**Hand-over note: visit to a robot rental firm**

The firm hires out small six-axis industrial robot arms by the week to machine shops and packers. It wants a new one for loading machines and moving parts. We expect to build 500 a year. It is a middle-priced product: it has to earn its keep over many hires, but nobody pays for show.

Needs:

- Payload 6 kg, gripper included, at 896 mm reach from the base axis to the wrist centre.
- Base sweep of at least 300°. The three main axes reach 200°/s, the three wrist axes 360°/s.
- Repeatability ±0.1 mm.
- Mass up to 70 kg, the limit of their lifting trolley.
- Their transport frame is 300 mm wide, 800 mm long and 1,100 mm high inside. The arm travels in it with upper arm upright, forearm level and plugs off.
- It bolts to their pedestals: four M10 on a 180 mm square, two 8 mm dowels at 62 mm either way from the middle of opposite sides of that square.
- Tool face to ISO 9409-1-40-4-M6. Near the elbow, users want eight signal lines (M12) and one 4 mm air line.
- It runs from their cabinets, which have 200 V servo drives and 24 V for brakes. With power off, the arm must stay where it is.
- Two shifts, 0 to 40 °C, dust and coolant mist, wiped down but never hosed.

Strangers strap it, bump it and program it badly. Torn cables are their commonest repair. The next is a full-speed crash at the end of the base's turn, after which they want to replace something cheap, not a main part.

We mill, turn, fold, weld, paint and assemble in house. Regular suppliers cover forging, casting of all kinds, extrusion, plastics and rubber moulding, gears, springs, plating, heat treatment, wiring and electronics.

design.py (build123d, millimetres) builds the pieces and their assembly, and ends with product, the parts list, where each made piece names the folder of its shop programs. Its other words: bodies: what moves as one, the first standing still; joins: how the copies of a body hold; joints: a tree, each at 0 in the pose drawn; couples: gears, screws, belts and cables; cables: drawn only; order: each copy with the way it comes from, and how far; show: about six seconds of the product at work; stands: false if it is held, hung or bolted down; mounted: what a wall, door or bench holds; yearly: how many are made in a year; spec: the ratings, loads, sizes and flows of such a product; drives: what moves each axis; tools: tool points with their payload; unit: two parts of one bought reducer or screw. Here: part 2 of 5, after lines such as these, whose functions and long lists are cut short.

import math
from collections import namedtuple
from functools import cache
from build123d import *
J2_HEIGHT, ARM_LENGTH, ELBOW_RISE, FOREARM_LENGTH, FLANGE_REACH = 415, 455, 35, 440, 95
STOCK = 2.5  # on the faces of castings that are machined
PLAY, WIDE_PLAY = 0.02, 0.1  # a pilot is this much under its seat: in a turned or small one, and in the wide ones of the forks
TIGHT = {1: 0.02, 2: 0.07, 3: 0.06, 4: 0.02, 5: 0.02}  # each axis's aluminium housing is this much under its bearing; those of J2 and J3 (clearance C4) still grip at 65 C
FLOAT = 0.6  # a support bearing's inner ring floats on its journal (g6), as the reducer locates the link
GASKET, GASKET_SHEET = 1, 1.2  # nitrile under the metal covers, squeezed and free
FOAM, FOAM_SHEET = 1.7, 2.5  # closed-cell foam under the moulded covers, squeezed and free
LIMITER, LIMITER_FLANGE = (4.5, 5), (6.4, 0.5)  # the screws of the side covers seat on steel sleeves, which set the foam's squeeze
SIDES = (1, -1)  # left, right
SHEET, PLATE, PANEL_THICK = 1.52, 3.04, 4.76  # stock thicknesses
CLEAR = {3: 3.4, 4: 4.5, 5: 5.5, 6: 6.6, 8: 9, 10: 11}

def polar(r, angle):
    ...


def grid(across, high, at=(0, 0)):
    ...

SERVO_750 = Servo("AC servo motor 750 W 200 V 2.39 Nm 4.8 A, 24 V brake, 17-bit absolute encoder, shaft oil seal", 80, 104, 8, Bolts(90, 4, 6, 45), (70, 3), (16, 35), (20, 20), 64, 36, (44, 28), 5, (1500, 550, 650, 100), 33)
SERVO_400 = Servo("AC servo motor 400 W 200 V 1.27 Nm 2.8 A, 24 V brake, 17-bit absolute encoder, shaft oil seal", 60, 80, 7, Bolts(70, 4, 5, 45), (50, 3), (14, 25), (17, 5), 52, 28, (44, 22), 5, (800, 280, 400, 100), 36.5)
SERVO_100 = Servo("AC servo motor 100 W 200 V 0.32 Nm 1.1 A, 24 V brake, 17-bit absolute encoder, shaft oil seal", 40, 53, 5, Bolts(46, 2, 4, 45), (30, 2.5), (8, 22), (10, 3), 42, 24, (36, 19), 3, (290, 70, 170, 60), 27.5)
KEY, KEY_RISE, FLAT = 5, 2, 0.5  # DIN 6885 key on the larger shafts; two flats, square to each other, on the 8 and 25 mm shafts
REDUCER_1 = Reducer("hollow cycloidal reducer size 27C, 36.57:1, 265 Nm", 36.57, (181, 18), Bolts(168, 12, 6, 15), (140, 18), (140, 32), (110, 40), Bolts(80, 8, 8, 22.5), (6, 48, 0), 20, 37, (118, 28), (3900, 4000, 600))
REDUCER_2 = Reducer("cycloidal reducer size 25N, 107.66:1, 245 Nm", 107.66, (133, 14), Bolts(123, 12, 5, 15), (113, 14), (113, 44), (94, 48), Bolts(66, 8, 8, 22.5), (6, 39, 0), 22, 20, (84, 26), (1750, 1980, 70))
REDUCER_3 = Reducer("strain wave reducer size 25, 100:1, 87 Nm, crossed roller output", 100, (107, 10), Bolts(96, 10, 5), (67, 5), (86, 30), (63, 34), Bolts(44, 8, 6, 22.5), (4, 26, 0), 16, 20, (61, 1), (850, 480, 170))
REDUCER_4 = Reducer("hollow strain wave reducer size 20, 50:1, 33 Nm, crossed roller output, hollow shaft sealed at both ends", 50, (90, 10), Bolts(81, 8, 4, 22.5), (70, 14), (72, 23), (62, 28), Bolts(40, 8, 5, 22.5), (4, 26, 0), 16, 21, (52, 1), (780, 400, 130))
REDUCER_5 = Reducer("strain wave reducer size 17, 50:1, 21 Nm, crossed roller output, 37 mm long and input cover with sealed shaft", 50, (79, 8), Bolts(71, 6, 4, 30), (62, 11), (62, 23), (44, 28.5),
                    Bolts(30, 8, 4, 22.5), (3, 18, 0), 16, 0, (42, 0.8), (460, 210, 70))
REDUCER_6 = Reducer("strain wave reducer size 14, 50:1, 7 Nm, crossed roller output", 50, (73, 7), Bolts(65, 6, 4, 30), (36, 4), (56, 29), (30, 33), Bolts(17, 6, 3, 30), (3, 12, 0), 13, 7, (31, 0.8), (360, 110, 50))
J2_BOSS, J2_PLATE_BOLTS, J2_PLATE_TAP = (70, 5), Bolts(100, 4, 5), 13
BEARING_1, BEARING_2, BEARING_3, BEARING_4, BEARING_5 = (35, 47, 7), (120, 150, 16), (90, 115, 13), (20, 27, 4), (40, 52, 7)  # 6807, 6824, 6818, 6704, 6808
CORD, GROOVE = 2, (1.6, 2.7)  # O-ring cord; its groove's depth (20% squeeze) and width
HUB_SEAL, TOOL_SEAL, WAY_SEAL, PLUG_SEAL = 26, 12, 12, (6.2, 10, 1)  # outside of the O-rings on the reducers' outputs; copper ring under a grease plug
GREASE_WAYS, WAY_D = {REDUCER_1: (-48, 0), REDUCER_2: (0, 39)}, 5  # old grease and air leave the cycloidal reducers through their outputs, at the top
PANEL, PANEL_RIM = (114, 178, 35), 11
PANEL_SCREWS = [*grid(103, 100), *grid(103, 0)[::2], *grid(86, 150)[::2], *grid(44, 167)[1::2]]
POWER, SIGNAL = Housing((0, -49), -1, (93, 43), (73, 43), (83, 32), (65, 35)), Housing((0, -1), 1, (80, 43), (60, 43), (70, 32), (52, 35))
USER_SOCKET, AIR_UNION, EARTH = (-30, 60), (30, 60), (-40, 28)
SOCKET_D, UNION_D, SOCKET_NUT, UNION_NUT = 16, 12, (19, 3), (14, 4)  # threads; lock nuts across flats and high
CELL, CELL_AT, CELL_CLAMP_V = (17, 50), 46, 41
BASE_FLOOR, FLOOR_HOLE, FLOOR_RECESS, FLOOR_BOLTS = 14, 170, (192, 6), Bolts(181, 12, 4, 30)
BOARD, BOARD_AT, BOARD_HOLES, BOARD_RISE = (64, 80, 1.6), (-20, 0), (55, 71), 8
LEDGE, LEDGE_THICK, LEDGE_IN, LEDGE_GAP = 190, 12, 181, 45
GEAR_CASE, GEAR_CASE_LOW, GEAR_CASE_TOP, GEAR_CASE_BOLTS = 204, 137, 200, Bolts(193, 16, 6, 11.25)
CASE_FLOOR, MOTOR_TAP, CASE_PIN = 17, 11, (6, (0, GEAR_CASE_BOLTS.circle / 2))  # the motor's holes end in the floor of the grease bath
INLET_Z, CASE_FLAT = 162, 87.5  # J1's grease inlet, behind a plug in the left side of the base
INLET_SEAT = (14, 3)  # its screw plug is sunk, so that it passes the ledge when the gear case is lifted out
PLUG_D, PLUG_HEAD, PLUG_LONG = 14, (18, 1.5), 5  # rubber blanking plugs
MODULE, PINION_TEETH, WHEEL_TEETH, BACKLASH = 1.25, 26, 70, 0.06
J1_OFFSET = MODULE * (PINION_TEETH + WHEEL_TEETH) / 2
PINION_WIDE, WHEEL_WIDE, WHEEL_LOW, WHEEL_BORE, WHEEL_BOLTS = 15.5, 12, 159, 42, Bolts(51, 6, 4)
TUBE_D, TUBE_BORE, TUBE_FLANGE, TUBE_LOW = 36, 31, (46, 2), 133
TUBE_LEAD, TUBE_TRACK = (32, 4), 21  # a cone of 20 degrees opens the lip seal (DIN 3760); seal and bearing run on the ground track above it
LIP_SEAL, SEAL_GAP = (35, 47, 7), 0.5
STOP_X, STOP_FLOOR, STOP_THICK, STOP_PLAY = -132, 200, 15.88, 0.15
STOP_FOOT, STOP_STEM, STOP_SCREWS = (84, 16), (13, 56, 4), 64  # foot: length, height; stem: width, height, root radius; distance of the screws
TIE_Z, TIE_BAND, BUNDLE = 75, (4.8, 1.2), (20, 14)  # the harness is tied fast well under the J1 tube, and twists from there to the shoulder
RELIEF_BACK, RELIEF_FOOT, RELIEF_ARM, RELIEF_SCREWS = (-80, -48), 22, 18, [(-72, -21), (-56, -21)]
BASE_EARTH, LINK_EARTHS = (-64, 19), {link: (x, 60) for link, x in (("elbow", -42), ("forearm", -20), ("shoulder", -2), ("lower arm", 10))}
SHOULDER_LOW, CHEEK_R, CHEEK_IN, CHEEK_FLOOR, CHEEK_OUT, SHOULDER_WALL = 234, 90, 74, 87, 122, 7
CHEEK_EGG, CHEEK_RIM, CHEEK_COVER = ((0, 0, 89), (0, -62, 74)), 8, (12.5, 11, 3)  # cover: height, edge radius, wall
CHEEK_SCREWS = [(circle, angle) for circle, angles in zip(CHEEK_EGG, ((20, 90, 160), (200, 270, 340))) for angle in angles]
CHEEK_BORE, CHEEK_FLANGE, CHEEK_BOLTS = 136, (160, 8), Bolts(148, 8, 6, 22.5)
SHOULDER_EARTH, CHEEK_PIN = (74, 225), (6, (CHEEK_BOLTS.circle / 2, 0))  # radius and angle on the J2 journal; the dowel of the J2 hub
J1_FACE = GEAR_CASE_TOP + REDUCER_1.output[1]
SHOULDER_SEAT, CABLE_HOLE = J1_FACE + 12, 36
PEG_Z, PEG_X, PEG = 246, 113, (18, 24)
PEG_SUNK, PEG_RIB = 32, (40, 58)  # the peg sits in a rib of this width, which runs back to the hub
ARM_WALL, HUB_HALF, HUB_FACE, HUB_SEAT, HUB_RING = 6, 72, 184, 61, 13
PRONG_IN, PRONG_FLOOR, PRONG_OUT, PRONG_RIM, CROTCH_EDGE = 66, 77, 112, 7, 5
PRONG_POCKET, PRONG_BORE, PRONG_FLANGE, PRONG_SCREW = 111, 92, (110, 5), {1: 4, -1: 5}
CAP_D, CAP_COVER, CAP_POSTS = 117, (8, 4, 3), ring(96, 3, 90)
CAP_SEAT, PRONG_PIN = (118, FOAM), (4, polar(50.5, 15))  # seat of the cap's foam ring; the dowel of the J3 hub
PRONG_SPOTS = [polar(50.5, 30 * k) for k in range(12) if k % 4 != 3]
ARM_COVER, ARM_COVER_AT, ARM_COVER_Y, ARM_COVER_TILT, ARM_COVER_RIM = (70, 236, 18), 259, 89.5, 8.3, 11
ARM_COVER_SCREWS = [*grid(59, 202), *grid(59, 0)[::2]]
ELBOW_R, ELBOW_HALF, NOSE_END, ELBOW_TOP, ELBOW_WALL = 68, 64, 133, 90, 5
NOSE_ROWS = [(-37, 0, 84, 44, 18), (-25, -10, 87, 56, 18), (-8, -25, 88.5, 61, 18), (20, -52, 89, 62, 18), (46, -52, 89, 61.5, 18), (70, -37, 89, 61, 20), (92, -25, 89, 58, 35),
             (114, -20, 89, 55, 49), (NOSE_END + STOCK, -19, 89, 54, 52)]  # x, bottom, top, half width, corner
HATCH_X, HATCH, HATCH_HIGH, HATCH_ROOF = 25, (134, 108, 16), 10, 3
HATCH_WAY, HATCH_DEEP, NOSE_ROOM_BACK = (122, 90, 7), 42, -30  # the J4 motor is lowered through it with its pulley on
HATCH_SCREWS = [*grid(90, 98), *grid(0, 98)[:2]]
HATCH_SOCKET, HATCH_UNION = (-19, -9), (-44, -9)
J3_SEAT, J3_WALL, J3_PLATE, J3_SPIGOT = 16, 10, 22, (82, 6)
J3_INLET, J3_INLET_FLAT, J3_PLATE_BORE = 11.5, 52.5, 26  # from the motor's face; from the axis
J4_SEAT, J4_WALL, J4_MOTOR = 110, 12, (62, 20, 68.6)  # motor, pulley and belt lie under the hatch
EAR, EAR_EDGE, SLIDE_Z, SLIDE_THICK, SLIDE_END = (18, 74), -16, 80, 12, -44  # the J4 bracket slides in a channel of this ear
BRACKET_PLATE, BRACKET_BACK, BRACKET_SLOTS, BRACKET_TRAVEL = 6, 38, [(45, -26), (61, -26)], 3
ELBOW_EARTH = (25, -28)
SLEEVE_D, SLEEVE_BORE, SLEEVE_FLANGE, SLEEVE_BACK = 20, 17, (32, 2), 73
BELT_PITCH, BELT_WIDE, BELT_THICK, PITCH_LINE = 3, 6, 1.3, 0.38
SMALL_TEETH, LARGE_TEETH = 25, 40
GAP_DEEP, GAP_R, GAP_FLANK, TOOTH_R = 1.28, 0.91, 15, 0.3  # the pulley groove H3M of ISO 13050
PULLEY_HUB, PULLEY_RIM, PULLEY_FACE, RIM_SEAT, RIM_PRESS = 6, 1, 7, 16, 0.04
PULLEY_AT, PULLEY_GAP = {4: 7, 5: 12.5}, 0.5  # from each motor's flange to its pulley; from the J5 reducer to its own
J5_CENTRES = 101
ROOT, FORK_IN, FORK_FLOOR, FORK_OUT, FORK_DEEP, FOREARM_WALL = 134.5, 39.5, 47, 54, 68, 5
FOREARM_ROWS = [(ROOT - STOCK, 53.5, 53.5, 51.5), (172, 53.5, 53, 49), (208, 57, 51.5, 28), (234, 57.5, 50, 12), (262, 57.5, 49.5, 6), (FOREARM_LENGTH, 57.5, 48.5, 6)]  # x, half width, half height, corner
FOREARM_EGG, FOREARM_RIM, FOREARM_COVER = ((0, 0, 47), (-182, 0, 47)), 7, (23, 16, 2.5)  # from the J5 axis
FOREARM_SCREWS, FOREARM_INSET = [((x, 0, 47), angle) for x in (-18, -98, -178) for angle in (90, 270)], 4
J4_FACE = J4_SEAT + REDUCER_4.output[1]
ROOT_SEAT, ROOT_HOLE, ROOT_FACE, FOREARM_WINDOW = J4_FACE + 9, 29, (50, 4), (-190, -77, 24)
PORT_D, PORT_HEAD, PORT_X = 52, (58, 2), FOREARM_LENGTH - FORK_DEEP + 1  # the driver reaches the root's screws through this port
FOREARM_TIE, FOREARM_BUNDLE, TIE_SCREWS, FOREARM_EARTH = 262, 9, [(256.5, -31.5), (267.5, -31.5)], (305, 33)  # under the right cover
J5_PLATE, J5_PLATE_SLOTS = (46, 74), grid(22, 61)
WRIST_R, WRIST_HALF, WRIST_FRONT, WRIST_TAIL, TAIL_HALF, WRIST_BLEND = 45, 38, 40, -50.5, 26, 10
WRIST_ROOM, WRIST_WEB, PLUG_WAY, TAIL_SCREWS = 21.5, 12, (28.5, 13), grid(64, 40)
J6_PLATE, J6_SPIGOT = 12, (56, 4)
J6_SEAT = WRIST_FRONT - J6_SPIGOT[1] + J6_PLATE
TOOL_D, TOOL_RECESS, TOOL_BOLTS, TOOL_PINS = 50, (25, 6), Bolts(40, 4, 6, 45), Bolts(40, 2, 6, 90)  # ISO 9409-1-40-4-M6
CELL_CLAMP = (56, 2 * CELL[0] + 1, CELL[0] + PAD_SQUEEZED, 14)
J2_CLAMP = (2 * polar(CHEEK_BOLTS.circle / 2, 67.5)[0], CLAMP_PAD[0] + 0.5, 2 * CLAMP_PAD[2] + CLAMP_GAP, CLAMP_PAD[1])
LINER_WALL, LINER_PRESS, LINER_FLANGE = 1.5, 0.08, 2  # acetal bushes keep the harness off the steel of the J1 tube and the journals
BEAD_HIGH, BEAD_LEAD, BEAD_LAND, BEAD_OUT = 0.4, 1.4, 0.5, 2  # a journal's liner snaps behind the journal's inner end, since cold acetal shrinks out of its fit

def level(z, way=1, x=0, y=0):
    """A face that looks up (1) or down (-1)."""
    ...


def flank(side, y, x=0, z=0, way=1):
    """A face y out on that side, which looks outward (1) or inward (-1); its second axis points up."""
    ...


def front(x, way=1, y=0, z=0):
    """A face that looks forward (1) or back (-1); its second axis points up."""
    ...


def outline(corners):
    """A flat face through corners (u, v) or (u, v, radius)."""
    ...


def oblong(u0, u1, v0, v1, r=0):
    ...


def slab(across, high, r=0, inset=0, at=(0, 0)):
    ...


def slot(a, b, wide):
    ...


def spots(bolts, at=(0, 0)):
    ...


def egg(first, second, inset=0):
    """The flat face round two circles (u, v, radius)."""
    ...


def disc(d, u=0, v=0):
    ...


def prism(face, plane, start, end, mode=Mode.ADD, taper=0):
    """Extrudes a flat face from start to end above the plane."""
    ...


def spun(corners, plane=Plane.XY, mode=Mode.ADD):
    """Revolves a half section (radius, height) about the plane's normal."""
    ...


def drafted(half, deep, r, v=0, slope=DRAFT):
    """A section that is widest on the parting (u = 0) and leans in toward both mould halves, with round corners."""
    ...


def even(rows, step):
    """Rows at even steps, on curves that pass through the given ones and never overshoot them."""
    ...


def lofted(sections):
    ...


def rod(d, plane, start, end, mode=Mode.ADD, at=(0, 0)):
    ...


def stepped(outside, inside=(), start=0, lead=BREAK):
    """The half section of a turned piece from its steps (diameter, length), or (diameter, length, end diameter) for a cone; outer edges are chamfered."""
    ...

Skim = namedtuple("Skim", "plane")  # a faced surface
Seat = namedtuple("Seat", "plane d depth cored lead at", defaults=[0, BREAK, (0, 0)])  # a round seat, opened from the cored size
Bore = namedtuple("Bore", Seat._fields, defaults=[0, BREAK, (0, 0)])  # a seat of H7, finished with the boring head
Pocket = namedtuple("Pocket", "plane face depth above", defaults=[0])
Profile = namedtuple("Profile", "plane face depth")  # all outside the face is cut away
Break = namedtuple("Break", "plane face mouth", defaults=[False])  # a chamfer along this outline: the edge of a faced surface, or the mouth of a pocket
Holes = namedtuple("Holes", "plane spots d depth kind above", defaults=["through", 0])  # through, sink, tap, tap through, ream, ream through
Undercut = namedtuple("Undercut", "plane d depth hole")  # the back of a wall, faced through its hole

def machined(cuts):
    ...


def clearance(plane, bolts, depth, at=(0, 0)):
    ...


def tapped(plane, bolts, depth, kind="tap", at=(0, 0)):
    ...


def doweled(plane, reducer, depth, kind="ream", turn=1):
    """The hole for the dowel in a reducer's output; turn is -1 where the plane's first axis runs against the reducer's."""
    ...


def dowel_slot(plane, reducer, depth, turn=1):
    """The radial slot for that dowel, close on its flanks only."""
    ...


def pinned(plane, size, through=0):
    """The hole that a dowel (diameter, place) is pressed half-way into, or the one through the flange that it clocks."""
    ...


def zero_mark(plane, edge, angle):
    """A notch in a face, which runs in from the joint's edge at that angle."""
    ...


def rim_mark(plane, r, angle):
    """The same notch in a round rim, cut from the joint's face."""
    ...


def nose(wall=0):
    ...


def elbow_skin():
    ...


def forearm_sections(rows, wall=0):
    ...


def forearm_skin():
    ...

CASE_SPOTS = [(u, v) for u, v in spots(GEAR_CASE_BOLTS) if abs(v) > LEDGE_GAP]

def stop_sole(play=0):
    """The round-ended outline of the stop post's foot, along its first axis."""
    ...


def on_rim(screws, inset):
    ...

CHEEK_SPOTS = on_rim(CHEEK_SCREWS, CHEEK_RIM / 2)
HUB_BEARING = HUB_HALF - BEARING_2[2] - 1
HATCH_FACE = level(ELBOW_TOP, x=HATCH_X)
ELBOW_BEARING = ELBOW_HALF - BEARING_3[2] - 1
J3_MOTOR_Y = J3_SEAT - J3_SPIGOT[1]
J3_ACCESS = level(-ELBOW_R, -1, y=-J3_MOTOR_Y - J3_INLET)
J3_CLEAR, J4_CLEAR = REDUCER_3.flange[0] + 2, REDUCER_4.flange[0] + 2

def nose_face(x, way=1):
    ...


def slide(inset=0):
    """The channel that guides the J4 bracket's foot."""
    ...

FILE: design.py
@cache
def elbow_room():
    with BuildPart() as room:
        add(lofted(nose(ELBOW_WALL)))
        prism(oblong(NOSE_ROOM_BACK, J4_SEAT - J4_WALL, -80, 80), Plane.XY, -80, 100, Mode.INTERSECT)
        rod(2 * (ELBOW_R - ELBOW_WALL), flank(1, 0), J3_WALL - J3_SEAT, ELBOW_BEARING - ELBOW_WALL)
        prism(slab(*HATCH_WAY), HATCH_FACE, 8, -HATCH_DEEP)
        prism(oblong(*EAR, -70, EAR_EDGE, 4), Plane.XY, SLIDE_Z - SLIDE_THICK, ELBOW_TOP + 10, Mode.SUBTRACT)
        prism(slide(STOCK), Plane.XY, SLIDE_Z + STOCK, ELBOW_TOP + 8)
        rod(2 * (ELBOW_R - ELBOW_WALL), flank(-1, J3_SEAT), -J3_WALL, 60, Mode.SUBTRACT)
        rod(2 * ELBOW_R - 10, flank(1, ELBOW_BEARING), -ELBOW_WALL, 20, Mode.SUBTRACT)
        spun(stepped([(J3_SPIGOT[0] - 2 * STOCK, J3_WALL + 2 + STOCK), (J3_CLEAR - 2 * STOCK, ELBOW_HALF - J3_SEAT + 2)], start=-J3_WALL - 2, lead=0), flank(-1, J3_SEAT))
        rod(BEARING_3[1] - 8, flank(1, ELBOW_BEARING), -ELBOW_WALL - 2, 19)
        spun(stepped([(REDUCER_4.pilot[0] - 2 * STOCK, J4_WALL + 2 + STOCK), (J4_CLEAR - 2 * STOCK, NOSE_END - J4_SEAT + 2)], start=-J4_WALL - 2, lead=0), nose_face(J4_SEAT))
    return room.part


J3_WALL_CUTS = [tapped(flank(-1, J3_SEAT), REDUCER_3.bolts, J3_WALL + 1, "tap through")]
ELBOW_CUTS = [
    Skim(flank(-1, ELBOW_HALF)),
    Seat(flank(-1, ELBOW_HALF), J3_CLEAR, ELBOW_HALF - J3_SEAT, J3_SPIGOT[0] - 2 * STOCK),
    Bore(flank(-1, J3_SEAT), J3_SPIGOT[0], J3_WALL + 1, J3_SPIGOT[0] - 2 * STOCK),
    Skim(flank(1, ELBOW_HALF)),
    Seat(flank(1, ELBOW_HALF), BEARING_3[1] - TIGHT[3], ELBOW_HALF - ELBOW_BEARING, BEARING_3[1] - 8),
    Skim(nose_face(NOSE_END)),
    Break(nose_face(NOSE_END), drafted(NOSE_ROWS[-1][3], *NOSE_ROWS[-1][3:])),
    Seat(nose_face(NOSE_END), J4_CLEAR, NOSE_END - J4_SEAT, REDUCER_4.pilot[0] - 2 * STOCK),
    Bore(nose_face(J4_SEAT), REDUCER_4.pilot[0], J4_WALL + 1, REDUCER_4.pilot[0] - 2 * STOCK),
    tapped(nose_face(J4_SEAT), REDUCER_4.bolts, J4_WALL + 0.5, "tap through"),
    Skim(HATCH_FACE),
    Holes(HATCH_FACE, HATCH_SCREWS, 3, 5.5, "tap"),
    Pocket(level(ELBOW_TOP), slide(), ELBOW_TOP - SLIDE_Z),
    Holes(level(SLIDE_Z), BRACKET_SLOTS, 5, SLIDE_THICK + 1, "tap through"),
    Holes(level(ELBOW_TOP), [ELBOW_EARTH], 4, 9, "tap"),
    Holes(J3_ACCESS, [(0, 0)], PLUG_HEAD[0] + 1, 0, "sink", 2),
    Holes(J3_ACCESS, [(0, 0)], PLUG_D, ELBOW_R - J3_INLET_FLAT - 1.5, "sink"),
    rim_mark(flank(1, ELBOW_HALF), ELBOW_R, 0),
    zero_mark(level(NOSE_ROWS[-1][2]), (NOSE_END, 0), 180)]


def make_elbow_housing():
    with BuildPart() as elbow:
        add(elbow_skin())
        add(elbow_room(), mode=Mode.SUBTRACT)
        machined(ELBOW_CUTS + J3_WALL_CUTS)
    return elbow.part


FOREARM_SPOTS = on_rim(FOREARM_SCREWS, FOREARM_INSET)


def fork(side, y=FORK_OUT):
    """A side of the forearm at the J5 axis; the first axis points forward on both sides."""
    return Plane((FOREARM_LENGTH, side * y, 0), x_dir=(1, 0, 0), z_dir=(0, side, 0))


@cache
def forearm_room():
    back, ahead, half = FOREARM_WINDOW
    with BuildPart() as room:
        add(lofted(forearm_sections([row for row in even(FOREARM_ROWS, 12) if row[0] < FOREARM_LENGTH - 55], FOREARM_WALL)))
        prism(slab(200, 200), front(ROOT_SEAT + 1.5), 0, -30, Mode.SUBTRACT)
        prism(outline([(FOREARM_LENGTH - FORK_DEEP - 6.5 - d, z) for d, z in ((16, -55), (4.5, -28), (0, 0), (4.5, 28), (16, 55), (-40, 55), (-40, -55))]), Plane.XZ, -70, 70, Mode.SUBTRACT)
        for side in SIDES:
            prism(egg(*FOREARM_EGG, -3), fork(side, FORK_FLOOR), -6, 20, Mode.SUBTRACT)
            prism(egg(*FOREARM_EGG, FOREARM_RIM + 2), fork(side, FORK_FLOOR), 2, 13)
            prism(oblong(back, ahead, -half, half, 4), fork(side, FORK_FLOOR), 3, -8)
            rod(REDUCER_5.nose[0] - 2 * STOCK, fork(side, FORK_FLOOR), 3, -10)
        rod(ROOT_HOLE - 2 * STOCK, front(ROOT_SEAT), 5, -20)
        rod(PORT_D, front(PORT_X), 3, -16)
    return room.part


FOREARM_CUTS = [
    *[cut for side in SIDES for cut in (
        Skim(fork(side)),
        Pocket(fork(side), egg(*FOREARM_EGG, FOREARM_RIM), FORK_OUT - FORK_FLOOR),
        Bore(fork(side, FORK_FLOOR), REDUCER_5.nose[0], FORK_FLOOR - FORK_IN + 1, REDUCER_5.nose[0] - 2 * STOCK),
        tapped(fork(side, FORK_FLOOR), REDUCER_5.bolts, FORK_FLOOR - FORK_IN, "tap through"),
        Holes(fork(side), FOREARM_SPOTS, 3, 6, "tap"))],
    Holes(fork(1, FORK_FLOOR), [(u - J5_CENTRES, v) for u, v in J5_PLATE_SLOTS], 4, 7, "tap through"),
    Holes(flank(-1, FORK_FLOOR), [*TIE_SCREWS, FOREARM_EARTH], 4, 7, "tap through"),
    Skim(front(ROOT, -1)),
    Break(front(ROOT, -1), drafted(*FOREARM_ROWS[0][1:]).rotate(Axis.Z, 90)),
    Seat(front(ROOT, -1), REDUCER_4.output[0], J4_FACE - ROOT, ROOT_HOLE - 2 * STOCK),
    Seat(front(J4_FACE, -1), SLEEVE_FLANGE[0] + 0.1, SLEEVE_FLANGE[1] + GROOVE[0], ROOT_HOLE - 2 * STOCK),
    Seat(front(J4_FACE, -1), ROOT_HOLE, ROOT_SEAT - J4_FACE + 3, ROOT_HOLE - 2 * STOCK, 0),
    Undercut(front(ROOT_SEAT, -1), *ROOT_FACE, ROOT_HOLE),
    clearance(front(J4_FACE, -1), REDUCER_4.taps, ROOT_SEAT - J4_FACE),
    dowel_slot(front(J4_FACE, -1), REDUCER_4, 5.5, turn=-1),
    zero_mark(level(FOREARM_ROWS[0][2]), (ROOT, 0), 0),
    zero_mark(level(FOREARM_ROWS[-1][2]), (FOREARM_LENGTH, FORK_IN), 90)]


def make_forearm():
    with BuildPart() as forearm:
        add(forearm_skin())
        add(forearm_room(), mode=Mode.SUBTRACT)
        machined(FOREARM_CUTS)
    return forearm.part


# ================================================================ turned pieces: steps outside, steps inside, what is milled or drilled
def turned(steps, cuts=()):
    with BuildPart() as piece:
        spun(stepped(*steps))
        machined(cuts)
    return piece.part


def length_of(steps):
    return sum(step[1] for step in steps[0])


def recess(pilot):
    """The recess for the pilot of a motor or reducer, with an O-ring on its floor."""
    return pilot[0], pilot[1] + GROOVE[0]


def motor_plate(outside, servo, bore, pilot):
    """From the motor's side: its recess, the way for its shaft, and the recess for the reducer."""
    return outside, [recess(servo.pilot), (bore, length_of([outside]) - recess(servo.pilot)[1] - recess(pilot)[1]), recess(pilot)]


def lug_outline():
    with BuildSketch() as sketch:
        Circle(LEDGE_IN / 2 - 1.5)
        add(oblong(0, GEAR_CASE, 3 - LEDGE_GAP, LEDGE_GAP - 3))
        fillet(sketch.vertices().filter_by(lambda v: 1 < v.X < GEAR_CASE / 2 and abs(v.Y) > 1), 10)
        add(oblong(-GEAR_CASE, GEAR_CASE, -CASE_FLAT, GEAR_CASE), mode=Mode.INTERSECT)
    return sketch.face()


CASE_HIGH, PINION_ROOM, WHEEL_ROOM = GEAR_CASE_TOP - GEAR_CASE_LOW, MODULE * (PINION_TEETH + 2) + 4, MODULE * (WHEEL_TEETH + 2) + 8
CHAMBER, TUBE_BEARING = CASE_HIGH - REDUCER_1.pilot[1] - 1, CASE_FLOOR - LIP_SEAL[2] - SEAL_GAP - BEARING_1[2]
GEAR_CASE_STEPS = ([(GEAR_CASE - 2 * PLAY, CASE_HIGH)],
                   [(BEARING_1[1] - 4, TUBE_BEARING), (BEARING_1[1] - TIGHT[1], CASE_FLOOR - TUBE_BEARING), (WHEEL_ROOM, CHAMBER - CASE_FLOOR),
                    (REDUCER_1.pilot[0], CASE_HIGH - CHAMBER - GROOVE[1]), (REDUCER_1.pilot[0] + 2 * GROOVE[0], GROOVE[1])])
GEAR_CASE_CUTS = [
    Profile(level(0, -1), lug_outline(), LEDGE - GEAR_CASE_LOW),
    Seat(level(0, -1), *recess(SERVO_750.pilot), at=(J1_OFFSET, 0)),
    Seat(level(recess(SERVO_750.pilot)[1], -1), PINION_ROOM, CHAMBER + 2 - recess(SERVO_750.pilot)[1], lead=0, at=(J1_OFFSET, 0)),
    tapped(level(0, -1), SERVO_750.bolts, MOTOR_TAP, at=(J1_OFFSET, 0)),
    Holes(level(0, -1), [(u, -v) for u, v in [*RELIEF_SCREWS, BASE_EARTH, *LINK_EARTHS.values()]], 4, 9, "tap"),
    Holes(level(CASE_HIGH), CASE_SPOTS, CLEAR[GEAR_CASE_BOLTS.size], GEAR_CASE_TOP - LEDGE),
    pinned(level(CASE_HIGH), CASE_PIN, GEAR_CASE_TOP - LEDGE),
    tapped(level(CASE_HIGH), REDUCER_1.bolts, 14)]
CASE_SIDE = flank(1, CASE_FLAT, z=INLET_Z - GEAR_CASE_LOW)
CASE_INLET = CASE_SIDE.offset(-INLET_SEAT[1])
INLET_CUTS = [Holes(CASE_SIDE, [(0, 0)], *INLET_SEAT, "sink"), Holes(CASE_INLET, [(0, 0)], WAY_D, CASE_FLAT - INLET_SEAT[1] - WHEEL_ROOM / 2 + 0.5),
              Holes(CASE_INLET, [(0, 0)], 6, 9, "tap")]


def make_j1_gear_case():
    return turned(GEAR_CASE_STEPS, GEAR_CASE_CUTS + INLET_CUTS)


def gear_face(teeth):
    """Involute teeth at 20 degrees, the first on +X."""
    pitch_r = MODULE * teeth / 2
    base, root, tip = pitch_r * math.cos(math.radians(20)), pitch_r - 1.25 * MODULE, pitch_r + MODULE
    involute = lambda r: math.degrees(math.tan(a := math.acos(min(base / r, 1))) - a)
    half = lambda r: 90 / teeth - math.degrees(BACKLASH / 2 / pitch_r) + involute(pitch_r) - involute(r)
    start, edges = max(base, root), []
    radii = [start + (tip - start) * k / 4 for k in range(5)]
    for middle in (360 * k / teeth for k in range(teeth)):
        for way in SIDES:
            edges.append(Edge.make_spline([Vector(polar(r, middle + way * half(r))) for r in radii]))
            if start > root:
                edges.append(Edge.make_line(polar(root, middle + way * half(root)), polar(start, middle + way * half(start))))
        edges.append(Edge.make_three_point_arc(*(polar(tip, middle + way * half(tip)) for way in (-1, 0, 1))))
        edges.append(Edge.make_three_point_arc(*(polar(root, a) for a in (middle + half(root), middle + 180 / teeth, middle + 360 / teeth - half(root)))))
    return Face(Wire(edges))


def gear_blank(teeth, wide, bore):
    return [(MODULE * (teeth + 2), wide)], [(bore, wide)]


def keyway_top(servo):
    return servo.shaft[0] / 2 + KEY_RISE + 0.3


def make_j1_pinion():
    with BuildPart() as pinion:
        spun(stepped(*gear_blank(PINION_TEETH, PINION_WIDE, SERVO_750.shaft[0])))
        prism(gear_face(PINION_TEETH), Plane.XY, -1, PINION_WIDE + 1, Mode.INTERSECT)
        prism(oblong(0, keyway_top(SERVO_750), -KEY / 2, KEY / 2), Plane.XY, 0, PINION_WIDE, Mode.SUBTRACT)
    return pinion.part


WHEEL_CUTS = [clearance(level(WHEEL_WIDE), WHEEL_BOLTS, WHEEL_WIDE)]


def make_j1_wheel():
    with BuildPart() as wheel:
        spun(stepped(*gear_blank(WHEEL_TEETH, WHEEL_WIDE, WHEEL_BORE)))
        prism(gear_face(WHEEL_TEETH), Plane.XY, -1, WHEEL_WIDE + 1, Mode.INTERSECT)
        machined(WHEEL_CUTS)
    return wheel.part


def cable_tube(end, d, bore, long, flange):
    """Its flange lies on an O-ring on the reducer's output, and the next link presses it there; its far end runs in a bearing."""
    return [*end, (d, long + GROOVE[0] - length_of([end])), flange], [(bore, long + GROOVE[0] + flange[1])]


def j1_tube_steps(stock=0):
    track = BEARING_1[0] - PLAY + stock
    return cable_tube([(*TUBE_LEAD, track), (track, TUBE_TRACK)], TUBE_D, TUBE_BORE, J1_FACE - TUBE_LOW, TUBE_FLANGE)


def liner(bore, long, flange_d, flange=LINER_FLANGE):
    return [(bore + LINER_PRESS, long), (flange_d, flange)], [(bore - 2 * LINER_WALL, long + flange)], 0, 0.7


J4_SLEEVE_STEPS = cable_tube([], SLEEVE_D - 2 * PLAY, SLEEVE_BORE, J4_FACE - SLEEVE_BACK, SLEEVE_FLANGE)
LINER_LOW, TUBE_TOP = TUBE_LOW - 3, TUBE_LOW + length_of(j1_tube_steps())
J1_LINER_STEPS = liner(TUBE_BORE, TUBE_TOP - LINER_LOW, CABLE_HOLE - 3, SHOULDER_SEAT + 3 - TUBE_TOP)
PEG_STEPS = ([(PEG[0] - PLAY, PEG_SUNK + PEG[1])], [(CLEAR[8], PEG_SUNK + PEG[1])])


def make_j1_cable_tube():
    return turned(j1_tube_steps())


def make_j1_tube_liner():
    return turned(J1_LINER_STEPS)


def make_j4_cable_sleeve():
    return turned(J4_SLEEVE_STEPS)


def make_stop_peg():
    return turned(PEG_STEPS)


HUB_PILOT, HUB_END = 5, 12

J2_PORTS, J3_OUTLET = [(0, 0), GREASE_WAYS[REDUCER_2]], (0, 0)  # grease inlet and outlet of J2; outlet of J3
J2_FACE = HUB_SEAT + REDUCER_2.output[1]
HUB_DEEP = J2_FACE - CHEEK_FLOOR + HUB_PILOT
J2_HUB_STEPS = ([(CHEEK_BORE - WIDE_PLAY, HUB_PILOT), CHEEK_FLANGE, (REDUCER_2.nose[0] + 17, HUB_DEEP + HUB_END - HUB_PILOT - CHEEK_FLANGE[1])],
                [(REDUCER_2.nose[0] + 3, HUB_DEEP - 3), (REDUCER_2.output[0], 3), (HUB_SEAL, GROOVE[0]), (0, HUB_END - GROOVE[0])])
J2_HUB_CUTS = [
    clearance(level(HUB_PILOT + CHEEK_FLANGE[1]), CHEEK_BOLTS, CHEEK_FLANGE[1]),
    clearance(level(HUB_DEEP + HUB_END), REDUCER_2.taps, HUB_END),
    dowel_slot(level(HUB_DEEP + HUB_END), REDUCER_2, HUB_END + 0.3),
    pinned(level(HUB_PILOT + CHEEK_FLANGE[1]), CHEEK_PIN, CHEEK_FLANGE[1]),
    Holes(level(HUB_DEEP, -1), [(u, -v) for u, v in J2_PORTS[1:]], WAY_SEAL, GROOVE[0], "sink"),
    Holes(level(HUB_DEEP + HUB_END), J2_PORTS, 6, HUB_END, "tap through")]


def make_j2_drive_hub():
    return turned(J2_HUB_STEPS, J2_HUB_CUTS)


def journal_steps(bearing, shoulder, pilot, flange, long, bore):
    """From the bearing's inner end: its sliding seat, a shoulder, the pilot and the flange."""
    outside = [(bearing[0] - PLAY, bearing[2] + FLOAT), *([shoulder] if shoulder else [])]
    outside += [(pilot, long - sum(length for _, length in outside)), flange]
    return outside, [(bore, long + flange[1])]


J2_JOURNAL_STEPS = journal_steps(BEARING_2, (BEARING_2[0] + 6, 6), CHEEK_BORE - WIDE_PLAY, CHEEK_FLANGE, CHEEK_FLOOR - HUB_BEARING, BEARING_2[0] - 8)
J2_JOURNAL_TOP = level(length_of(J2_JOURNAL_STEPS))
J2_JOURNAL_CUTS = [clearance(J2_JOURNAL_TOP, CHEEK_BOLTS, CHEEK_FLANGE[1]), Holes(J2_JOURNAL_TOP, [polar(*SHOULDER_EARTH)], 4, CHEEK_FLANGE[1], "tap through")]


def make_j2_journal():
    return turned(J2_JOURNAL_STEPS, J2_JOURNAL_CUTS)


def journal_liner(steps, rim):
    """From its inner end: the bead with its lead-in and square back, the seat and the flange."""
    (bore, long), = steps[1]
    ((seat, length), flange), *inside = liner(bore, long + BEAD_OUT, bore + 2 * rim)
    crest = bore + 2 * BEAD_HIGH
    bead = [(bore - BEAD_HIGH, BEAD_LEAD, crest), (crest, BEAD_LAND)]
    return [*bead, (seat, length - length_of([bead])), flange], *inside


J2_LINER_STEPS = journal_liner(J2_JOURNAL_STEPS, 3)


def make_j2_journal_liner():
    return turned(J2_LINER_STEPS)


J2_PLATE = 19
J2_PLATE_STEPS = motor_plate([(REDUCER_2.pilot[0] - 1, J2_PLATE)], SERVO_750, 30, J2_BOSS)
J2_PLATE_CUTS = [tapped(level(0, -1), SERVO_750.bolts, MOTOR_TAP), clearance(level(0, -1), J2_PLATE_BOLTS, J2_PLATE)]


def make_j2_motor_plate():
    return turned(J2_PLATE_STEPS, J2_PLATE_CUTS)


def prong_flange(top, side):
    return [Holes(level(top), PRONG_SPOTS, CLEAR[PRONG_SCREW[side]], PRONG_FLANGE[1]), Holes(level(top), CAP_POSTS, 3, PRONG_FLANGE[1], "tap through")]


J3_REDUCER_Y = J3_MOTOR_Y + J3_PLATE
J3_FACE, HUB_SKIRT, HUB_DISH = J3_REDUCER_Y + REDUCER_3.output[1], 3.5, 2
J3_HUB_LONG = PRONG_FLOOR + PRONG_FLANGE[1] - J3_FACE + HUB_SKIRT
J3_HUB_STEPS = ([(PRONG_BORE - WIDE_PLAY, J3_HUB_LONG - PRONG_FLANGE[1]), PRONG_FLANGE],
                [(REDUCER_3.output[0], HUB_SKIRT), (HUB_SEAL, GROOVE[0]), (0, J3_HUB_LONG - HUB_SKIRT - GROOVE[0] - HUB_DISH), (76, HUB_DISH)])
J3_HUB_CUTS = [
    *prong_flange(J3_HUB_LONG, -1),
    clearance(level(J3_HUB_LONG - HUB_DISH), REDUCER_3.taps, J3_HUB_LONG - HUB_DISH - HUB_SKIRT),
    dowel_slot(level(HUB_SKIRT, -1), REDUCER_3, 5),
    pinned(level(J3_HUB_LONG), PRONG_PIN, PRONG_FLANGE[1]),
    Holes(level(J3_HUB_LONG - HUB_DISH), [J3_OUTLET], 6, J3_HUB_LONG - HUB_DISH - HUB_SKIRT, "tap through")]


def make_j3_drive_hub():
    return turned(J3_HUB_STEPS, J3_HUB_CUTS)


J3_JOURNAL_STEPS = journal_steps(BEARING_3, None, PRONG_BORE - WIDE_PLAY, PRONG_FLANGE, PRONG_FLOOR - ELBOW_BEARING, BEARING_3[0] - 7)
J3_JOURNAL_CUTS = prong_flange(length_of(J3_JOURNAL_STEPS), 1)
J3_LINER_STEPS = journal_liner(J3_JOURNAL_STEPS, 1.3)


def make_j3_journal():
    return turned(J3_JOURNAL_STEPS, J3_JOURNAL_CUTS)


def make_j3_journal_liner():
    return turned(J3_LINER_STEPS)


J3_PLATE_STEPS = motor_plate([(J3_SPIGOT[0] - PLAY, J3_SPIGOT[1]), (REDUCER_3.flange[0], J3_PLATE - J3_SPIGOT[1])], SERVO_400, J3_PLATE_BORE, REDUCER_3.pilot)
J3_PLATE_CUTS = [tapped(level(0, -1), SERVO_400.bolts, 10.5), clearance(level(J3_SPIGOT[1], -1), REDUCER_3.bolts, J3_PLATE - J3_SPIGOT[1]),
                 Pocket(level(J3_PLATE), slab(40, 16, 7, at=(0, -J3_INLET_FLAT - 8)), J3_PLATE - J3_SPIGOT[1] + 0.3)]
PLATE_INLET = flank(-1, J3_INLET_FLAT, z=J3_INLET)
J3_INLET_CUTS = [Holes(PLATE_INLET, [(0, 0)], WAY_D, J3_INLET_FLAT - J3_PLATE_BORE / 2 + 0.5), Holes(PLATE_INLET, [(0, 0)], 6, 9, "tap")]


def make_j3_motor_plate():
    return turned(J3_PLATE_STEPS, J3_PLATE_CUTS + J3_INLET_CUTS)


WRIST_BEARING = WRIST_HALF - BEARING_5[2]
J5_JOURNAL_STEPS = journal_steps(BEARING_5, (BEARING_5[0] + 3, 3), REDUCER_5.nose[0] - PLAY, (REDUCER_5.flange[0], 4), FORK_FLOOR - WRIST_BEARING, BEARING_5[0] - 6)
J5_JOURNAL_CUTS = [clearance(level(length_of(J5_JOURNAL_STEPS)), REDUCER_5.bolts, 4)]
J5_LINER_STEPS = journal_liner(J5_JOURNAL_STEPS, 3)


def make_j5_journal():
    return turned(J5_JOURNAL_STEPS, J5_JOURNAL_CUTS)


def make_j5_journal_liner():
    return turned(J5_LINER_STEPS)


J6_PLATE_STEPS = motor_plate([(J6_SPIGOT[0] - PLAY, J6_SPIGOT[1]), (REDUCER_6.flange[0], J6_PLATE - J6_SPIGOT[1])], SERVO_100, 16, REDUCER_6.pilot)
J6_PLATE_CUTS = [Holes(level(0, -1), [(u, -v) for u, v in spots(SERVO_100.bolts)], 4, J6_PLATE, "tap through"),
                 clearance(level(J6_SPIGOT[1], -1), REDUCER_6.bolts, J6_PLATE - J6_SPIGOT[1])]


def make_j6_motor_plate():
    return turned(J6_PLATE_STEPS, J6_PLATE_CUTS)


TOOL_SKIRT = 3.5
TOOL_BACK = J6_SEAT + REDUCER_6.output[1] - TOOL_SKIRT
TOOL_LONG = FLANGE_REACH - TOOL_BACK
TOOL_SEAT = TOOL_LONG - TOOL_RECESS[1] - 3.2
TOOL_STEPS = ([(TOOL_D - PLAY / 2, TOOL_LONG)], [(REDUCER_6.output[0], TOOL_SKIRT), (TOOL_SEAL, GROOVE[0]), (0, TOOL_LONG - TOOL_SKIRT - GROOVE[0] - TOOL_RECESS[1]), TOOL_RECESS])
TOOL_CUTS = [
    Holes(level(TOOL_SEAT), spots(REDUCER_6.taps), 6, 0, "sink", 3.2),
    clearance(level(TOOL_SEAT), REDUCER_6.taps, TOOL_SEAT - TOOL_SKIRT),
    tapped(level(TOOL_LONG), TOOL_BOLTS, TOOL_LONG, "tap through"),
    Holes(level(TOOL_LONG), spots(TOOL_PINS), TOOL_PINS.size, 10, "ream"),
    dowel_slot(level(TOOL_SKIRT, -1), REDUCER_6, 4),
    rim_mark(level(0, -1), TOOL_D / 2, 0)]


def make_tool_flange():  # ISO 9409-1-40-4-M6
    return turned(TOOL_STEPS, TOOL_CUTS)


def tip_d(teeth):
    return round(teeth * BELT_PITCH / math.pi - 2 * PITCH_LINE, 2)


def pulley_face(teeth):
    """Round-bottomed grooves with flared flanks and rounded tips, the first on +X."""
    tip, flare, across = tip_d(teeth) / 2, Vector(polar(1, GAP_FLANK)), Vector(polar(1, GAP_FLANK + 90))
    root = Vector(tip - GAP_DEEP + GAP_R, 0) + across * GAP_R
    beside = root + across * TOOTH_R
    centre = beside + flare * (math.sqrt(beside.dot(flare) ** 2 - beside.length ** 2 + (tip - TOOTH_R) ** 2) - beside.dot(flare))
    corner = [centre + way * TOOTH_R for way in (-across, (centre.normalized() - across).normalized(), centre.normalized())]
    mirrored, land = lambda p: Vector(p.X, -p.Y), Vector(polar(tip, 180 / teeth))
    edges = [Edge.make_three_point_arc(mirrored(root), (tip - GAP_DEEP, 0), root), Edge.make_three_point_arc(corner[2], land, mirrored(corner[2]).rotate(Axis.Z, 360 / teeth))]
    for half in ([root, *corner], [mirrored(p) for p in (root, *corner)]):
        edges += [Edge.make_line(*half[:2]), Edge.make_three_point_arc(*half[1:])]
    face = Face(Wire([edge.rotate(Axis.Z, 360 * k / teeth) for k in range(teeth) for edge in edges]))
    return face if face.normal_at().Z > 0 else -face


PULLEY_LONG, FLAT_ANGLES = PULLEY_HUB + PULLEY_RIM + PULLEY_FACE, (0, 90)


def flat_face(r, angle, z=PULLEY_HUB / 2):
    """The face of a pulley's hub, or of its set screw, over one of the shaft's flats."""
    return Plane(Rot(0, 0, angle) * front(r, z=z).location)


def pulley(teeth, inside, hub, flanges):
    """Steps and cuts of a timing pulley: hub with two set screws, teeth, and flanges; the second flange is pressed on."""
    outside = [(hub, PULLEY_HUB), (round(tip_d(teeth) + 4), PULLEY_RIM + PULLEY_FACE), *[(RIM_SEAT + RIM_PRESS, PULLEY_RIM)] * (flanges == 2)]
    cuts = [Profile(level(PULLEY_LONG), pulley_face(teeth), PULLEY_FACE if flanges else PULLEY_FACE + PULLEY_RIM + 0.3),
            *[Holes(flat_face(hub / 2, angle), [(0, 0)], 3, (hub - inside[0][0]) / 2 + 1, "tap through") for angle in FLAT_ANGLES]]
    return (outside, inside, 0, 0.3), cuts


HOLLOW_SHAFT = 25
MOTOR_PULLEY = pulley(SMALL_TEETH, [(SERVO_100.shaft[0], PULLEY_LONG + PULLEY_RIM)], 17, 2)
J4_PULLEY = pulley(LARGE_TEETH, [(HOLLOW_SHAFT, PULLEY_LONG - BEARING_4[2]), (BEARING_4[1] - TIGHT[4], BEARING_4[2])], 33, 0)  # it carries the bearing of the cable sleeve
J5_PULLEY = pulley(LARGE_TEETH, [(SERVO_100.shaft[0], PULLEY_LONG)], 17, 0)  # its hub only holds it for milling and is faced off; the set screws go in through two grooves
J5_PULLEY_MIDDLE, J5_PULLEY_TAP = PULLEY_LONG - PULLEY_FACE / 2, 11
J5_PULLEY_CUTS = [Skim(level(PULLEY_LONG - PULLEY_FACE, -1)), *[cut for angle in FLAT_ANGLES for cut in (
    Holes(flat_face(tip_d(LARGE_TEETH) / 2, angle, J5_PULLEY_MIDDLE), [(0, 0)], CLEAR[3], tip_d(LARGE_TEETH) / 2 - J5_PULLEY_TAP, "sink"),
    Holes(flat_face(J5_PULLEY_TAP, angle, J5_PULLEY_MIDDLE), [(0, 0)], 3, J5_PULLEY_TAP - SERVO_100.shaft[0] / 2 + 1, "tap through"))]]
PULLEY_RIM_STEPS = ([(round(tip_d(SMALL_TEETH) + 4), PULLEY_RIM + 0.5)], [(RIM_SEAT, PULLEY_RIM + 0.5)], 0, 0)
BELT_AT = {n: at + PULLEY_HUB + PULLEY_RIM + (PULLEY_FACE - BELT_WIDE) / 2 for n, at in PULLEY_AT.items()}
J4_PULLEY_BACK = J4_MOTOR[0] + BELT_AT[4] - 1


def make_motor_pulley():
    return turned(*MOTOR_PULLEY)


def make_j4_pulley():
    return turned(*J4_PULLEY)


def make_j5_pulley():
    steps, (teeth, *_) = J5_PULLEY
    return turned(steps, [teeth, *J5_PULLEY_CUTS])


def make_pulley_flange():
    return turned(PULLEY_RIM_STEPS)


# ================================================================ milled pieces
def wrist_outline():
    with BuildSketch() as sketch:
        Circle(WRIST_R)
        u, v = polar(WRIST_R, math.degrees(math.atan2(WRIST_HALF, WRIST_FRONT) + math.acos(WRIST_R / math.hypot(WRIST_HALF, WRIST_FRONT))))
        add(outline([(u, -v), (WRIST_FRONT, -WRIST_HALF), (WRIST_FRONT, WRIST_HALF), (u, v)]))
        add(oblong(WRIST_TAIL, 0, -TAIL_HALF, TAIL_HALF))
        add(oblong(WRIST_TAIL, WRIST_FRONT, -60, 60), mode=Mode.INTERSECT)
        fillet(sketch.vertices().filter_by(lambda v: WRIST_TAIL + 1 < v.X < -10 and abs(v.Y) > 1), WRIST_BLEND)
    return sketch.face()


def wrist_room(way):
    """The room of the J6 motor and the way for its plugs, seen from the front (1) or the back (-1)."""
    with BuildSketch() as sketch:
        add(slab(2 * WRIST_ROOM, 2 * WRIST_ROOM, 6.5))
        add(oblong(*sorted((0, -way * PLUG_WAY[0])), -PLUG_WAY[1], PLUG_WAY[1], 6.5))
    return sketch.face()


J5_BACK, WRIST_SKIRT = FORK_FLOOR + REDUCER_5.flange[1], 5
J5_FACE, J5_SCREW_SEAT, WRIST_HALFWAY = J5_BACK - REDUCER_5.output[1], WRIST_ROOM + 2.3, (WRIST_FRONT - WRIST_TAIL) / 2
WRIST_CUTS = [
    Seat(flank(1, WRIST_HALF), REDUCER_5.nose[0] + 2, WRIST_HALF - J5_FACE - WRIST_SKIRT),
    Seat(flank(1, J5_FACE + WRIST_SKIRT), REDUCER_5.output[0], WRIST_SKIRT, lead=0.3),
    rim_mark(flank(1, WRIST_HALF), WRIST_R, 90),
    clearance(flank(1, J5_FACE), REDUCER_5.taps, J5_FACE - WRIST_ROOM),
    doweled(flank(1, J5_FACE), REDUCER_5, J5_FACE - WRIST_ROOM + 0.5, turn=-1),
    Bore(flank(-1, WRIST_HALF), BEARING_5[1] - TIGHT[5], BEARING_5[2]),
    Seat(flank(-1, WRIST_BEARING), BEARING_5[1] - 4, WRIST_BEARING - WRIST_WEB, lead=0),
    Holes(flank(1, J5_SCREW_SEAT, way=-1), spots(REDUCER_5.taps), 8, 0, "sink", J5_SCREW_SEAT + WRIST_WEB),
    Seat(front(WRIST_FRONT), J6_SPIGOT[0], J6_SPIGOT[1] + 0.5),
    Pocket(front(WRIST_FRONT), wrist_room(1), WRIST_HALFWAY + 0.5),
    tapped(front(WRIST_FRONT), REDUCER_6.bolts, 11.5),
    Pocket(front(WRIST_TAIL, -1), wrist_room(-1), WRIST_HALFWAY + 0.5),
    Holes(front(WRIST_TAIL, -1), TAIL_SCREWS, 3, 6.5, "tap")]


def make_wrist_body():
    with BuildPart() as wrist:
        prism(wrist_outline(), Plane.XZ, -WRIST_HALF, WRIST_HALF)
        machined(WRIST_CUTS)
    return wrist.part


HATCH_EDGE, FITTING_PLAY = 2, 0.5
HATCH_CUTS = [
    Pocket(level(0, -1), slab(*HATCH_WAY), HATCH_HIGH - HATCH_ROOF),
    Holes(level(0, -1), HATCH_SCREWS, CLEAR[3], HATCH_HIGH),
    Holes(level(HATCH_HIGH), [HATCH_SOCKET], SOCKET_D + FITTING_PLAY, HATCH_ROOF),
    Holes(level(HATCH_HIGH), [HATCH_UNION], UNION_D + FITTING_PLAY, HATCH_ROOF)]


def make_elbow_cover():
    with BuildPart() as cover:
        prism(slab(*HATCH), Plane.XY, 0, HATCH_HIGH)
        fillet(cover.edges().group_by(Axis.Z)[-1], HATCH_EDGE)
        machined(HATCH_CUTS)
    return cover.part


# The J4 bracket is drawn in the frame of its motor's flange: X to the robot's left, Y up, Z along the shaft.
BRACKET_HALF, BRACKET_CHEEK, BRACKET_FOOT, BRACKET_TOE = SERVO_100.frame / 2 + 2, 28, 10, 56
BRACKET_HEM = 14  # below the motor's axis the cheek ends in a blunt land, as the forearm's leads move under it
BRACKET_SOLE, BRACKET_LEG = SLIDE_Z - J4_MOTOR[2], J4_MOTOR[0] - BRACKET_BACK
BRACKET_REAR, BRACKET_TOP = level(-BRACKET_LEG, -1), flank(1, BRACKET_SOLE + BRACKET_FOOT)
BRACKET_CUTS = [
    Pocket(BRACKET_REAR, oblong(-SERVO_100.frame / 2 - 0.6, 34, -34, 34, 10), BRACKET_LEG),
    Pocket(BRACKET_REAR, oblong(-40, 0, BRACKET_HEM, 40, 10), BRACKET_LEG),
    Bore(level(0, -1), SERVO_100.pilot[0], BRACKET_PLATE + 0.5),
    tapped(level(0, -1), SERVO_100.bolts, BRACKET_PLATE, "tap through"),
    *[Pocket(BRACKET_TOP, slot(*[(J4_MOTOR[1] - y + way * BRACKET_TRAVEL, x - J4_MOTOR[0]) for way in SIDES], CLEAR[5]), BRACKET_FOOT + 0.5) for x, y in BRACKET_SLOTS]]


def bracket_outline():
    """The motor's plate, the cheek beside the motor and the foot, seen from the rear with Y down."""
    half, top = BRACKET_HALF, BRACKET_SOLE + BRACKET_FOOT
    return outline([(half, half, 3), (half, -6), (half - 5, -top), (-BRACKET_TOE, -top), (-BRACKET_TOE, -BRACKET_SOLE), (-BRACKET_CHEEK, -BRACKET_SOLE, 5), (-BRACKET_CHEEK, 6), (4 - half, half)])


def make_j4_motor_bracket():
    with BuildPart() as bracket:
        prism(bracket_outline(), BRACKET_REAR, 0, -BRACKET_LEG - BRACKET_PLATE)
        machined(BRACKET_CUTS)
    return bracket.part


# ================================================================ sheet pieces: the flat, and the holes drilled after cutting
def flat(face, *openings):
    with BuildSketch() as sketch:
        add(face)
        add(list(openings), mode=Mode.SUBTRACT)
    return sketch.face()


def bores(d, places):
    return [disc(d, *place) for place in places]


def sheet(face, thick, cuts=()):
    with BuildPart() as piece:
        prism(face, Plane.XY, 0, thick)
        machined(cuts)
    return piece.part


STANDOFF_D, BOARD_SPOTS = 4.2, grid(*BOARD_HOLES, BOARD_AT)
BASE_PLATE_CUTS = [Holes(level(SHEET), BOARD_SPOTS, STANDOFF_D, SHEET, "ream through")]
BULKHEAD_SPOTS = [spot for housing in (POWER, SIGNAL) for spot in grid(*housing.screws, housing.at)]
CELL_SPOTS = grid(CELL_CLAMP[0], 0, (0, CELL_CLAMP_V))[::2]
PANEL_CUTS = [Holes(level(PANEL_THICK), [*BULKHEAD_SPOTS, *CELL_SPOTS, EARTH], 4, PANEL_THICK, "tap through"), Holes(level(PANEL_THICK), PANEL_SCREWS, CLEAR[4], PANEL_THICK)]
MOTOR_HOLE, SLOT_PLAY = SERVO_100.pilot[0] + 0.3, 1.5


def base_plate_flat():
    return flat(disc(FLOOR_RECESS[0] - 1), *bores(CLEAR[4], spots(FLOOR_BOLTS)))


def panel_flat():
    return flat(slab(*PANEL), disc(SOCKET_D + FITTING_PLAY, *USER_SOCKET), disc(UNION_D + FITTING_PLAY, *AIR_UNION), *[slab(*housing.hole, 3, at=housing.at) for housing in (POWER, SIGNAL)])


def arm_cover_flat():
    return flat(slab(*ARM_COVER), *bores(CLEAR[4], ARM_COVER_SCREWS))


def j5_plate_flat():
    return flat(slab(*J5_PLATE, 5), disc(MOTOR_HOLE), *bores(CLEAR[4], spots(SERVO_100.bolts)), *[slot((u - SLOT_PLAY, v), (u + SLOT_PLAY, v), CLEAR[4]) for u, v in J5_PLATE_SLOTS])


def wrist_cap_flat():
    return flat(slab(2 * WRIST_HALF, 2 * TAIL_HALF, 3), *bores(CLEAR[3], TAIL_SCREWS))


def base_gasket_flat():
    return flat(disc(FLOOR_RECESS[0] - 1), disc(FLOOR_HOLE), *bores(CLEAR[4], spots(FLOOR_BOLTS)))


def panel_gasket_flat():
    return flat(slab(*PANEL), slab(*PANEL, PANEL_RIM), *bores(CLEAR[4], PANEL_SCREWS))


def cheek_gasket_flat():
    return flat(egg(*CHEEK_EGG), egg(*CHEEK_EGG, CHEEK_RIM), *bores(LIMITER[0], CHEEK_SPOTS))


def arm_gasket_flat():
    return flat(slab(*ARM_COVER, 1), slab(*ARM_COVER, ARM_COVER_RIM), *bores(CLEAR[4], ARM_COVER_SCREWS))


def elbow_gasket_flat():
    return flat(slab(*HATCH), slab(*HATCH_WAY), *bores(CLEAR[3], HATCH_SCREWS))


def forearm_gasket_flat():
    return flat(egg(*FOREARM_EGG), egg(*FOREARM_EGG, FOREARM_RIM), *bores(LIMITER[0], FOREARM_SPOTS))


def wrist_gasket_flat():
    return flat(wrist_cap_flat(), slab(2 * PLUG_WAY[0], 2 * WRIST_ROOM, 6.5))


def cap_gasket_flat():
    return flat(disc(CAP_SEAT[0] - 0.2), disc(PRONG_POCKET - 2))


STOP_SOLE = flank(-1, 0, z=STOP_THICK / 2)
STOP_CUTS = [Skim(STOP_SOLE), Profile(STOP_SOLE, stop_sole(), STOP_FOOT[1] + 0.5), Holes(STOP_SOLE, grid(STOP_SCREWS, 0)[::2], CLEAR[8], STOP_FOOT[1])]


def stop_post_flat():
    """With 1 of stock on the sole and the ends of the foot."""
    (long, high), (wide, top, root) = STOP_FOOT, STOP_STEM
    right = [(long / 2 + 1, -1), (long / 2 + 1, high), (wide / 2, high, root), (wide / 2, top, 2)]
    return outline(right + [(-c[0], *c[1:]) for c in right[::-1]])


def make_stop_post():
    return sheet(stop_post_flat(), STOP_THICK, STOP_CUTS)


def make_base_plate():
    return sheet(base_plate_flat(), SHEET, BASE_PLATE_CUTS)


def make_connector_panel():
    return sheet(panel_flat(), PANEL_THICK, PANEL_CUTS)


def make_arm_cover():
    return sheet(arm_cover_flat(), PLATE)


def make_j5_motor_plate():
    return sheet(j5_plate_flat(), PLATE)


def make_wrist_cap():
    return sheet(wrist_cap_flat(), SHEET)


def make_base_gasket():
    return sheet(base_gasket_flat(), GASKET_SHEET)


def make_panel_gasket():
    return sheet(panel_gasket_flat(), GASKET_SHEET)


def make_shoulder_gasket():
    return sheet(cheek_gasket_flat(), FOAM_SHEET)


def make_arm_gasket():
    return sheet(arm_gasket_flat(), GASKET_SHEET)


def make_elbow_gasket():
    return sheet(elbow_gasket_flat(), GASKET_SHEET)


def make_forearm_gasket():
    return sheet(forearm_gasket_flat(), FOAM_SHEET)


def make_wrist_gasket():
    return sheet(wrist_gasket_flat(), GASKET_SHEET)


def make_cap_gasket():
    return sheet(cap_gasket_flat(), FOAM_SHEET)


def make_junction_board():
    return sheet(flat(slab(*BOARD[:2]), *bores(3.2, grid(*BOARD_HOLES))), BOARD[2])


def saddle_clamp(span, inside, high, wide, screw):
    t, half, end = SHEET, inside / 2, span / 2 + wide / 2
    right = [(half, high, t), (half, 0, 2 * t), (end, 0), (end, t), (half + t, t, t), (half + t, high + t, 2 * t)]
    with BuildPart() as clamp:
        prism(outline(right + [(-c[0], *c[1:]) for c in right[::-1]]), Plane.XZ, -wide / 2, wide / 2)
        prism(slot((-span / 2, 0), (span / 2, 0), wide + 0.002), Plane.XY, -1, high + 2 * t, Mode.INTERSECT)
        machined([Holes(level(t), grid(span, 0)[::2], CLEAR[screw], t)])
    return clamp.part


def make_cell_clamp():
    return saddle_clamp(*CELL_CLAMP, 4)


def make_j2_cable_clamp():
    return saddle_clamp(*J2_CLAMP, CHEEK_BOLTS.size)


def angle_bracket(span, leg, foot):
    """A leg in the XY plane, and a foot under y = 0 that turns toward +Z."""
    with BuildPart() as bracket:
        prism(leg, Plane.XY, 0, PLATE)
        revolve(Plane.XZ.offset(2 * PLATE) * oblong(*span, 0, PLATE), Axis((0, -2 * PLATE, 2 * PLATE), (1, 0, 0)), 90)
        prism(foot, Plane.XZ, 0, PLATE)
    return bracket.part


def bracket_foot(span, long, screws):
    back, ahead = span
    return flat(outline([(back, 2 * PLATE), (ahead, 2 * PLATE), (ahead, long, 3), (back, long, 3)]), *bores(CLEAR[4], screws))


def harness_bracket():
    """Drawn from the middle of its bundle's face: X forward, Y up from the gear case's underside, Z toward the robot's right."""
    (back, ahead), middle, top = RELIEF_BACK, TIE_Z - GEAR_CASE_LOW, -2 * PLATE
    low, high, end = middle - RELIEF_ARM / 2, middle + RELIEF_ARM / 2, BUNDLE[0] / 2
    leg = flat(outline([(back, top), (back, low, 6), (end, low, 3), (end, high, 3), (ahead, high, 3), (ahead, top)]), slab(4, TIE_BAND[0] + 2, 1, at=(-end - 2, middle)))
    return RELIEF_BACK, leg, bracket_foot(RELIEF_BACK, RELIEF_FOOT, [(u, -v - BUNDLE[1] / 2) for u, v in RELIEF_SCREWS])


def forearm_bracket():
    """Drawn from the outside of its foot, under the tie: X forward, Y toward the robot's right, Z down from its bundle's face."""
    span, axis, half = (-RELIEF_FOOT / 2, RELIEF_FOOT / 2), -FORK_FLOOR - PLATE, FOREARM_BUNDLE / 2
    leg = flat(outline([(span[0], -2 * PLATE), (span[0], axis - half, 3), (span[1], axis - half, 3), (span[1], -2 * PLATE)]), slab(TIE_BAND[0] + 2, 4, 1, at=(0, axis + half + 2)))
    screws = [(x - FOREARM_TIE, -z - half) for x, z in TIE_SCREWS]
    return span, leg, bracket_foot(span, screws[0][1] + 6, screws)


def make_harness_bracket():
    return angle_bracket(*harness_bracket())


def make_forearm_bracket():
    return angle_bracket(*forearm_bracket())


# ================================================================ moulded covers: the outer shape and the room under it
MOULD_DRAFT, LUG = 2, LIMITER[1] - FOAM


def tub(face, high, edge):
    with BuildPart() as body:
        prism(face, Plane.XY, 0, high, taper=MOULD_DRAFT)
        fillet(body.edges().group_by(Axis.Z)[-1], edge)
    return body.part


def notch(spot, angle, wide, start, high, mode):
    """The recess for a screw's head, open toward the edge."""
    far = Vector(spot) + Vector(polar(12, angle))
    prism(slot(spot, (far.X, far.Y), wide), Plane.XY, start, high + 1, mode, -MOULD_DRAFT)


def side_cover(shape, sizes, screws, places):
    high, edge, wall = sizes
    wide = LIMITER_FLANGE[0] + 0.8
    with BuildPart() as outer:
        add(tub(egg(*shape), high, edge))
        for (_, angle), spot in zip(screws, places):
            notch(spot, angle, wide, LUG, high, Mode.SUBTRACT)
    with BuildPart() as room:
        add(tub(egg(*shape, wall), high - wall, edge - wall))
        for (_, angle), spot in zip(screws, places):
            notch(spot, angle, wide + 2 * wall - 1, -1, high, Mode.SUBTRACT)
        for spot in places:
            rod(LIMITER[0] + 0.2, Plane.XY, 0, LUG, at=spot)
    return outer.part, room.part


@cache
def shoulder_cover_shapes():
    return side_cover(CHEEK_EGG, CHEEK_COVER, CHEEK_SCREWS, CHEEK_SPOTS)
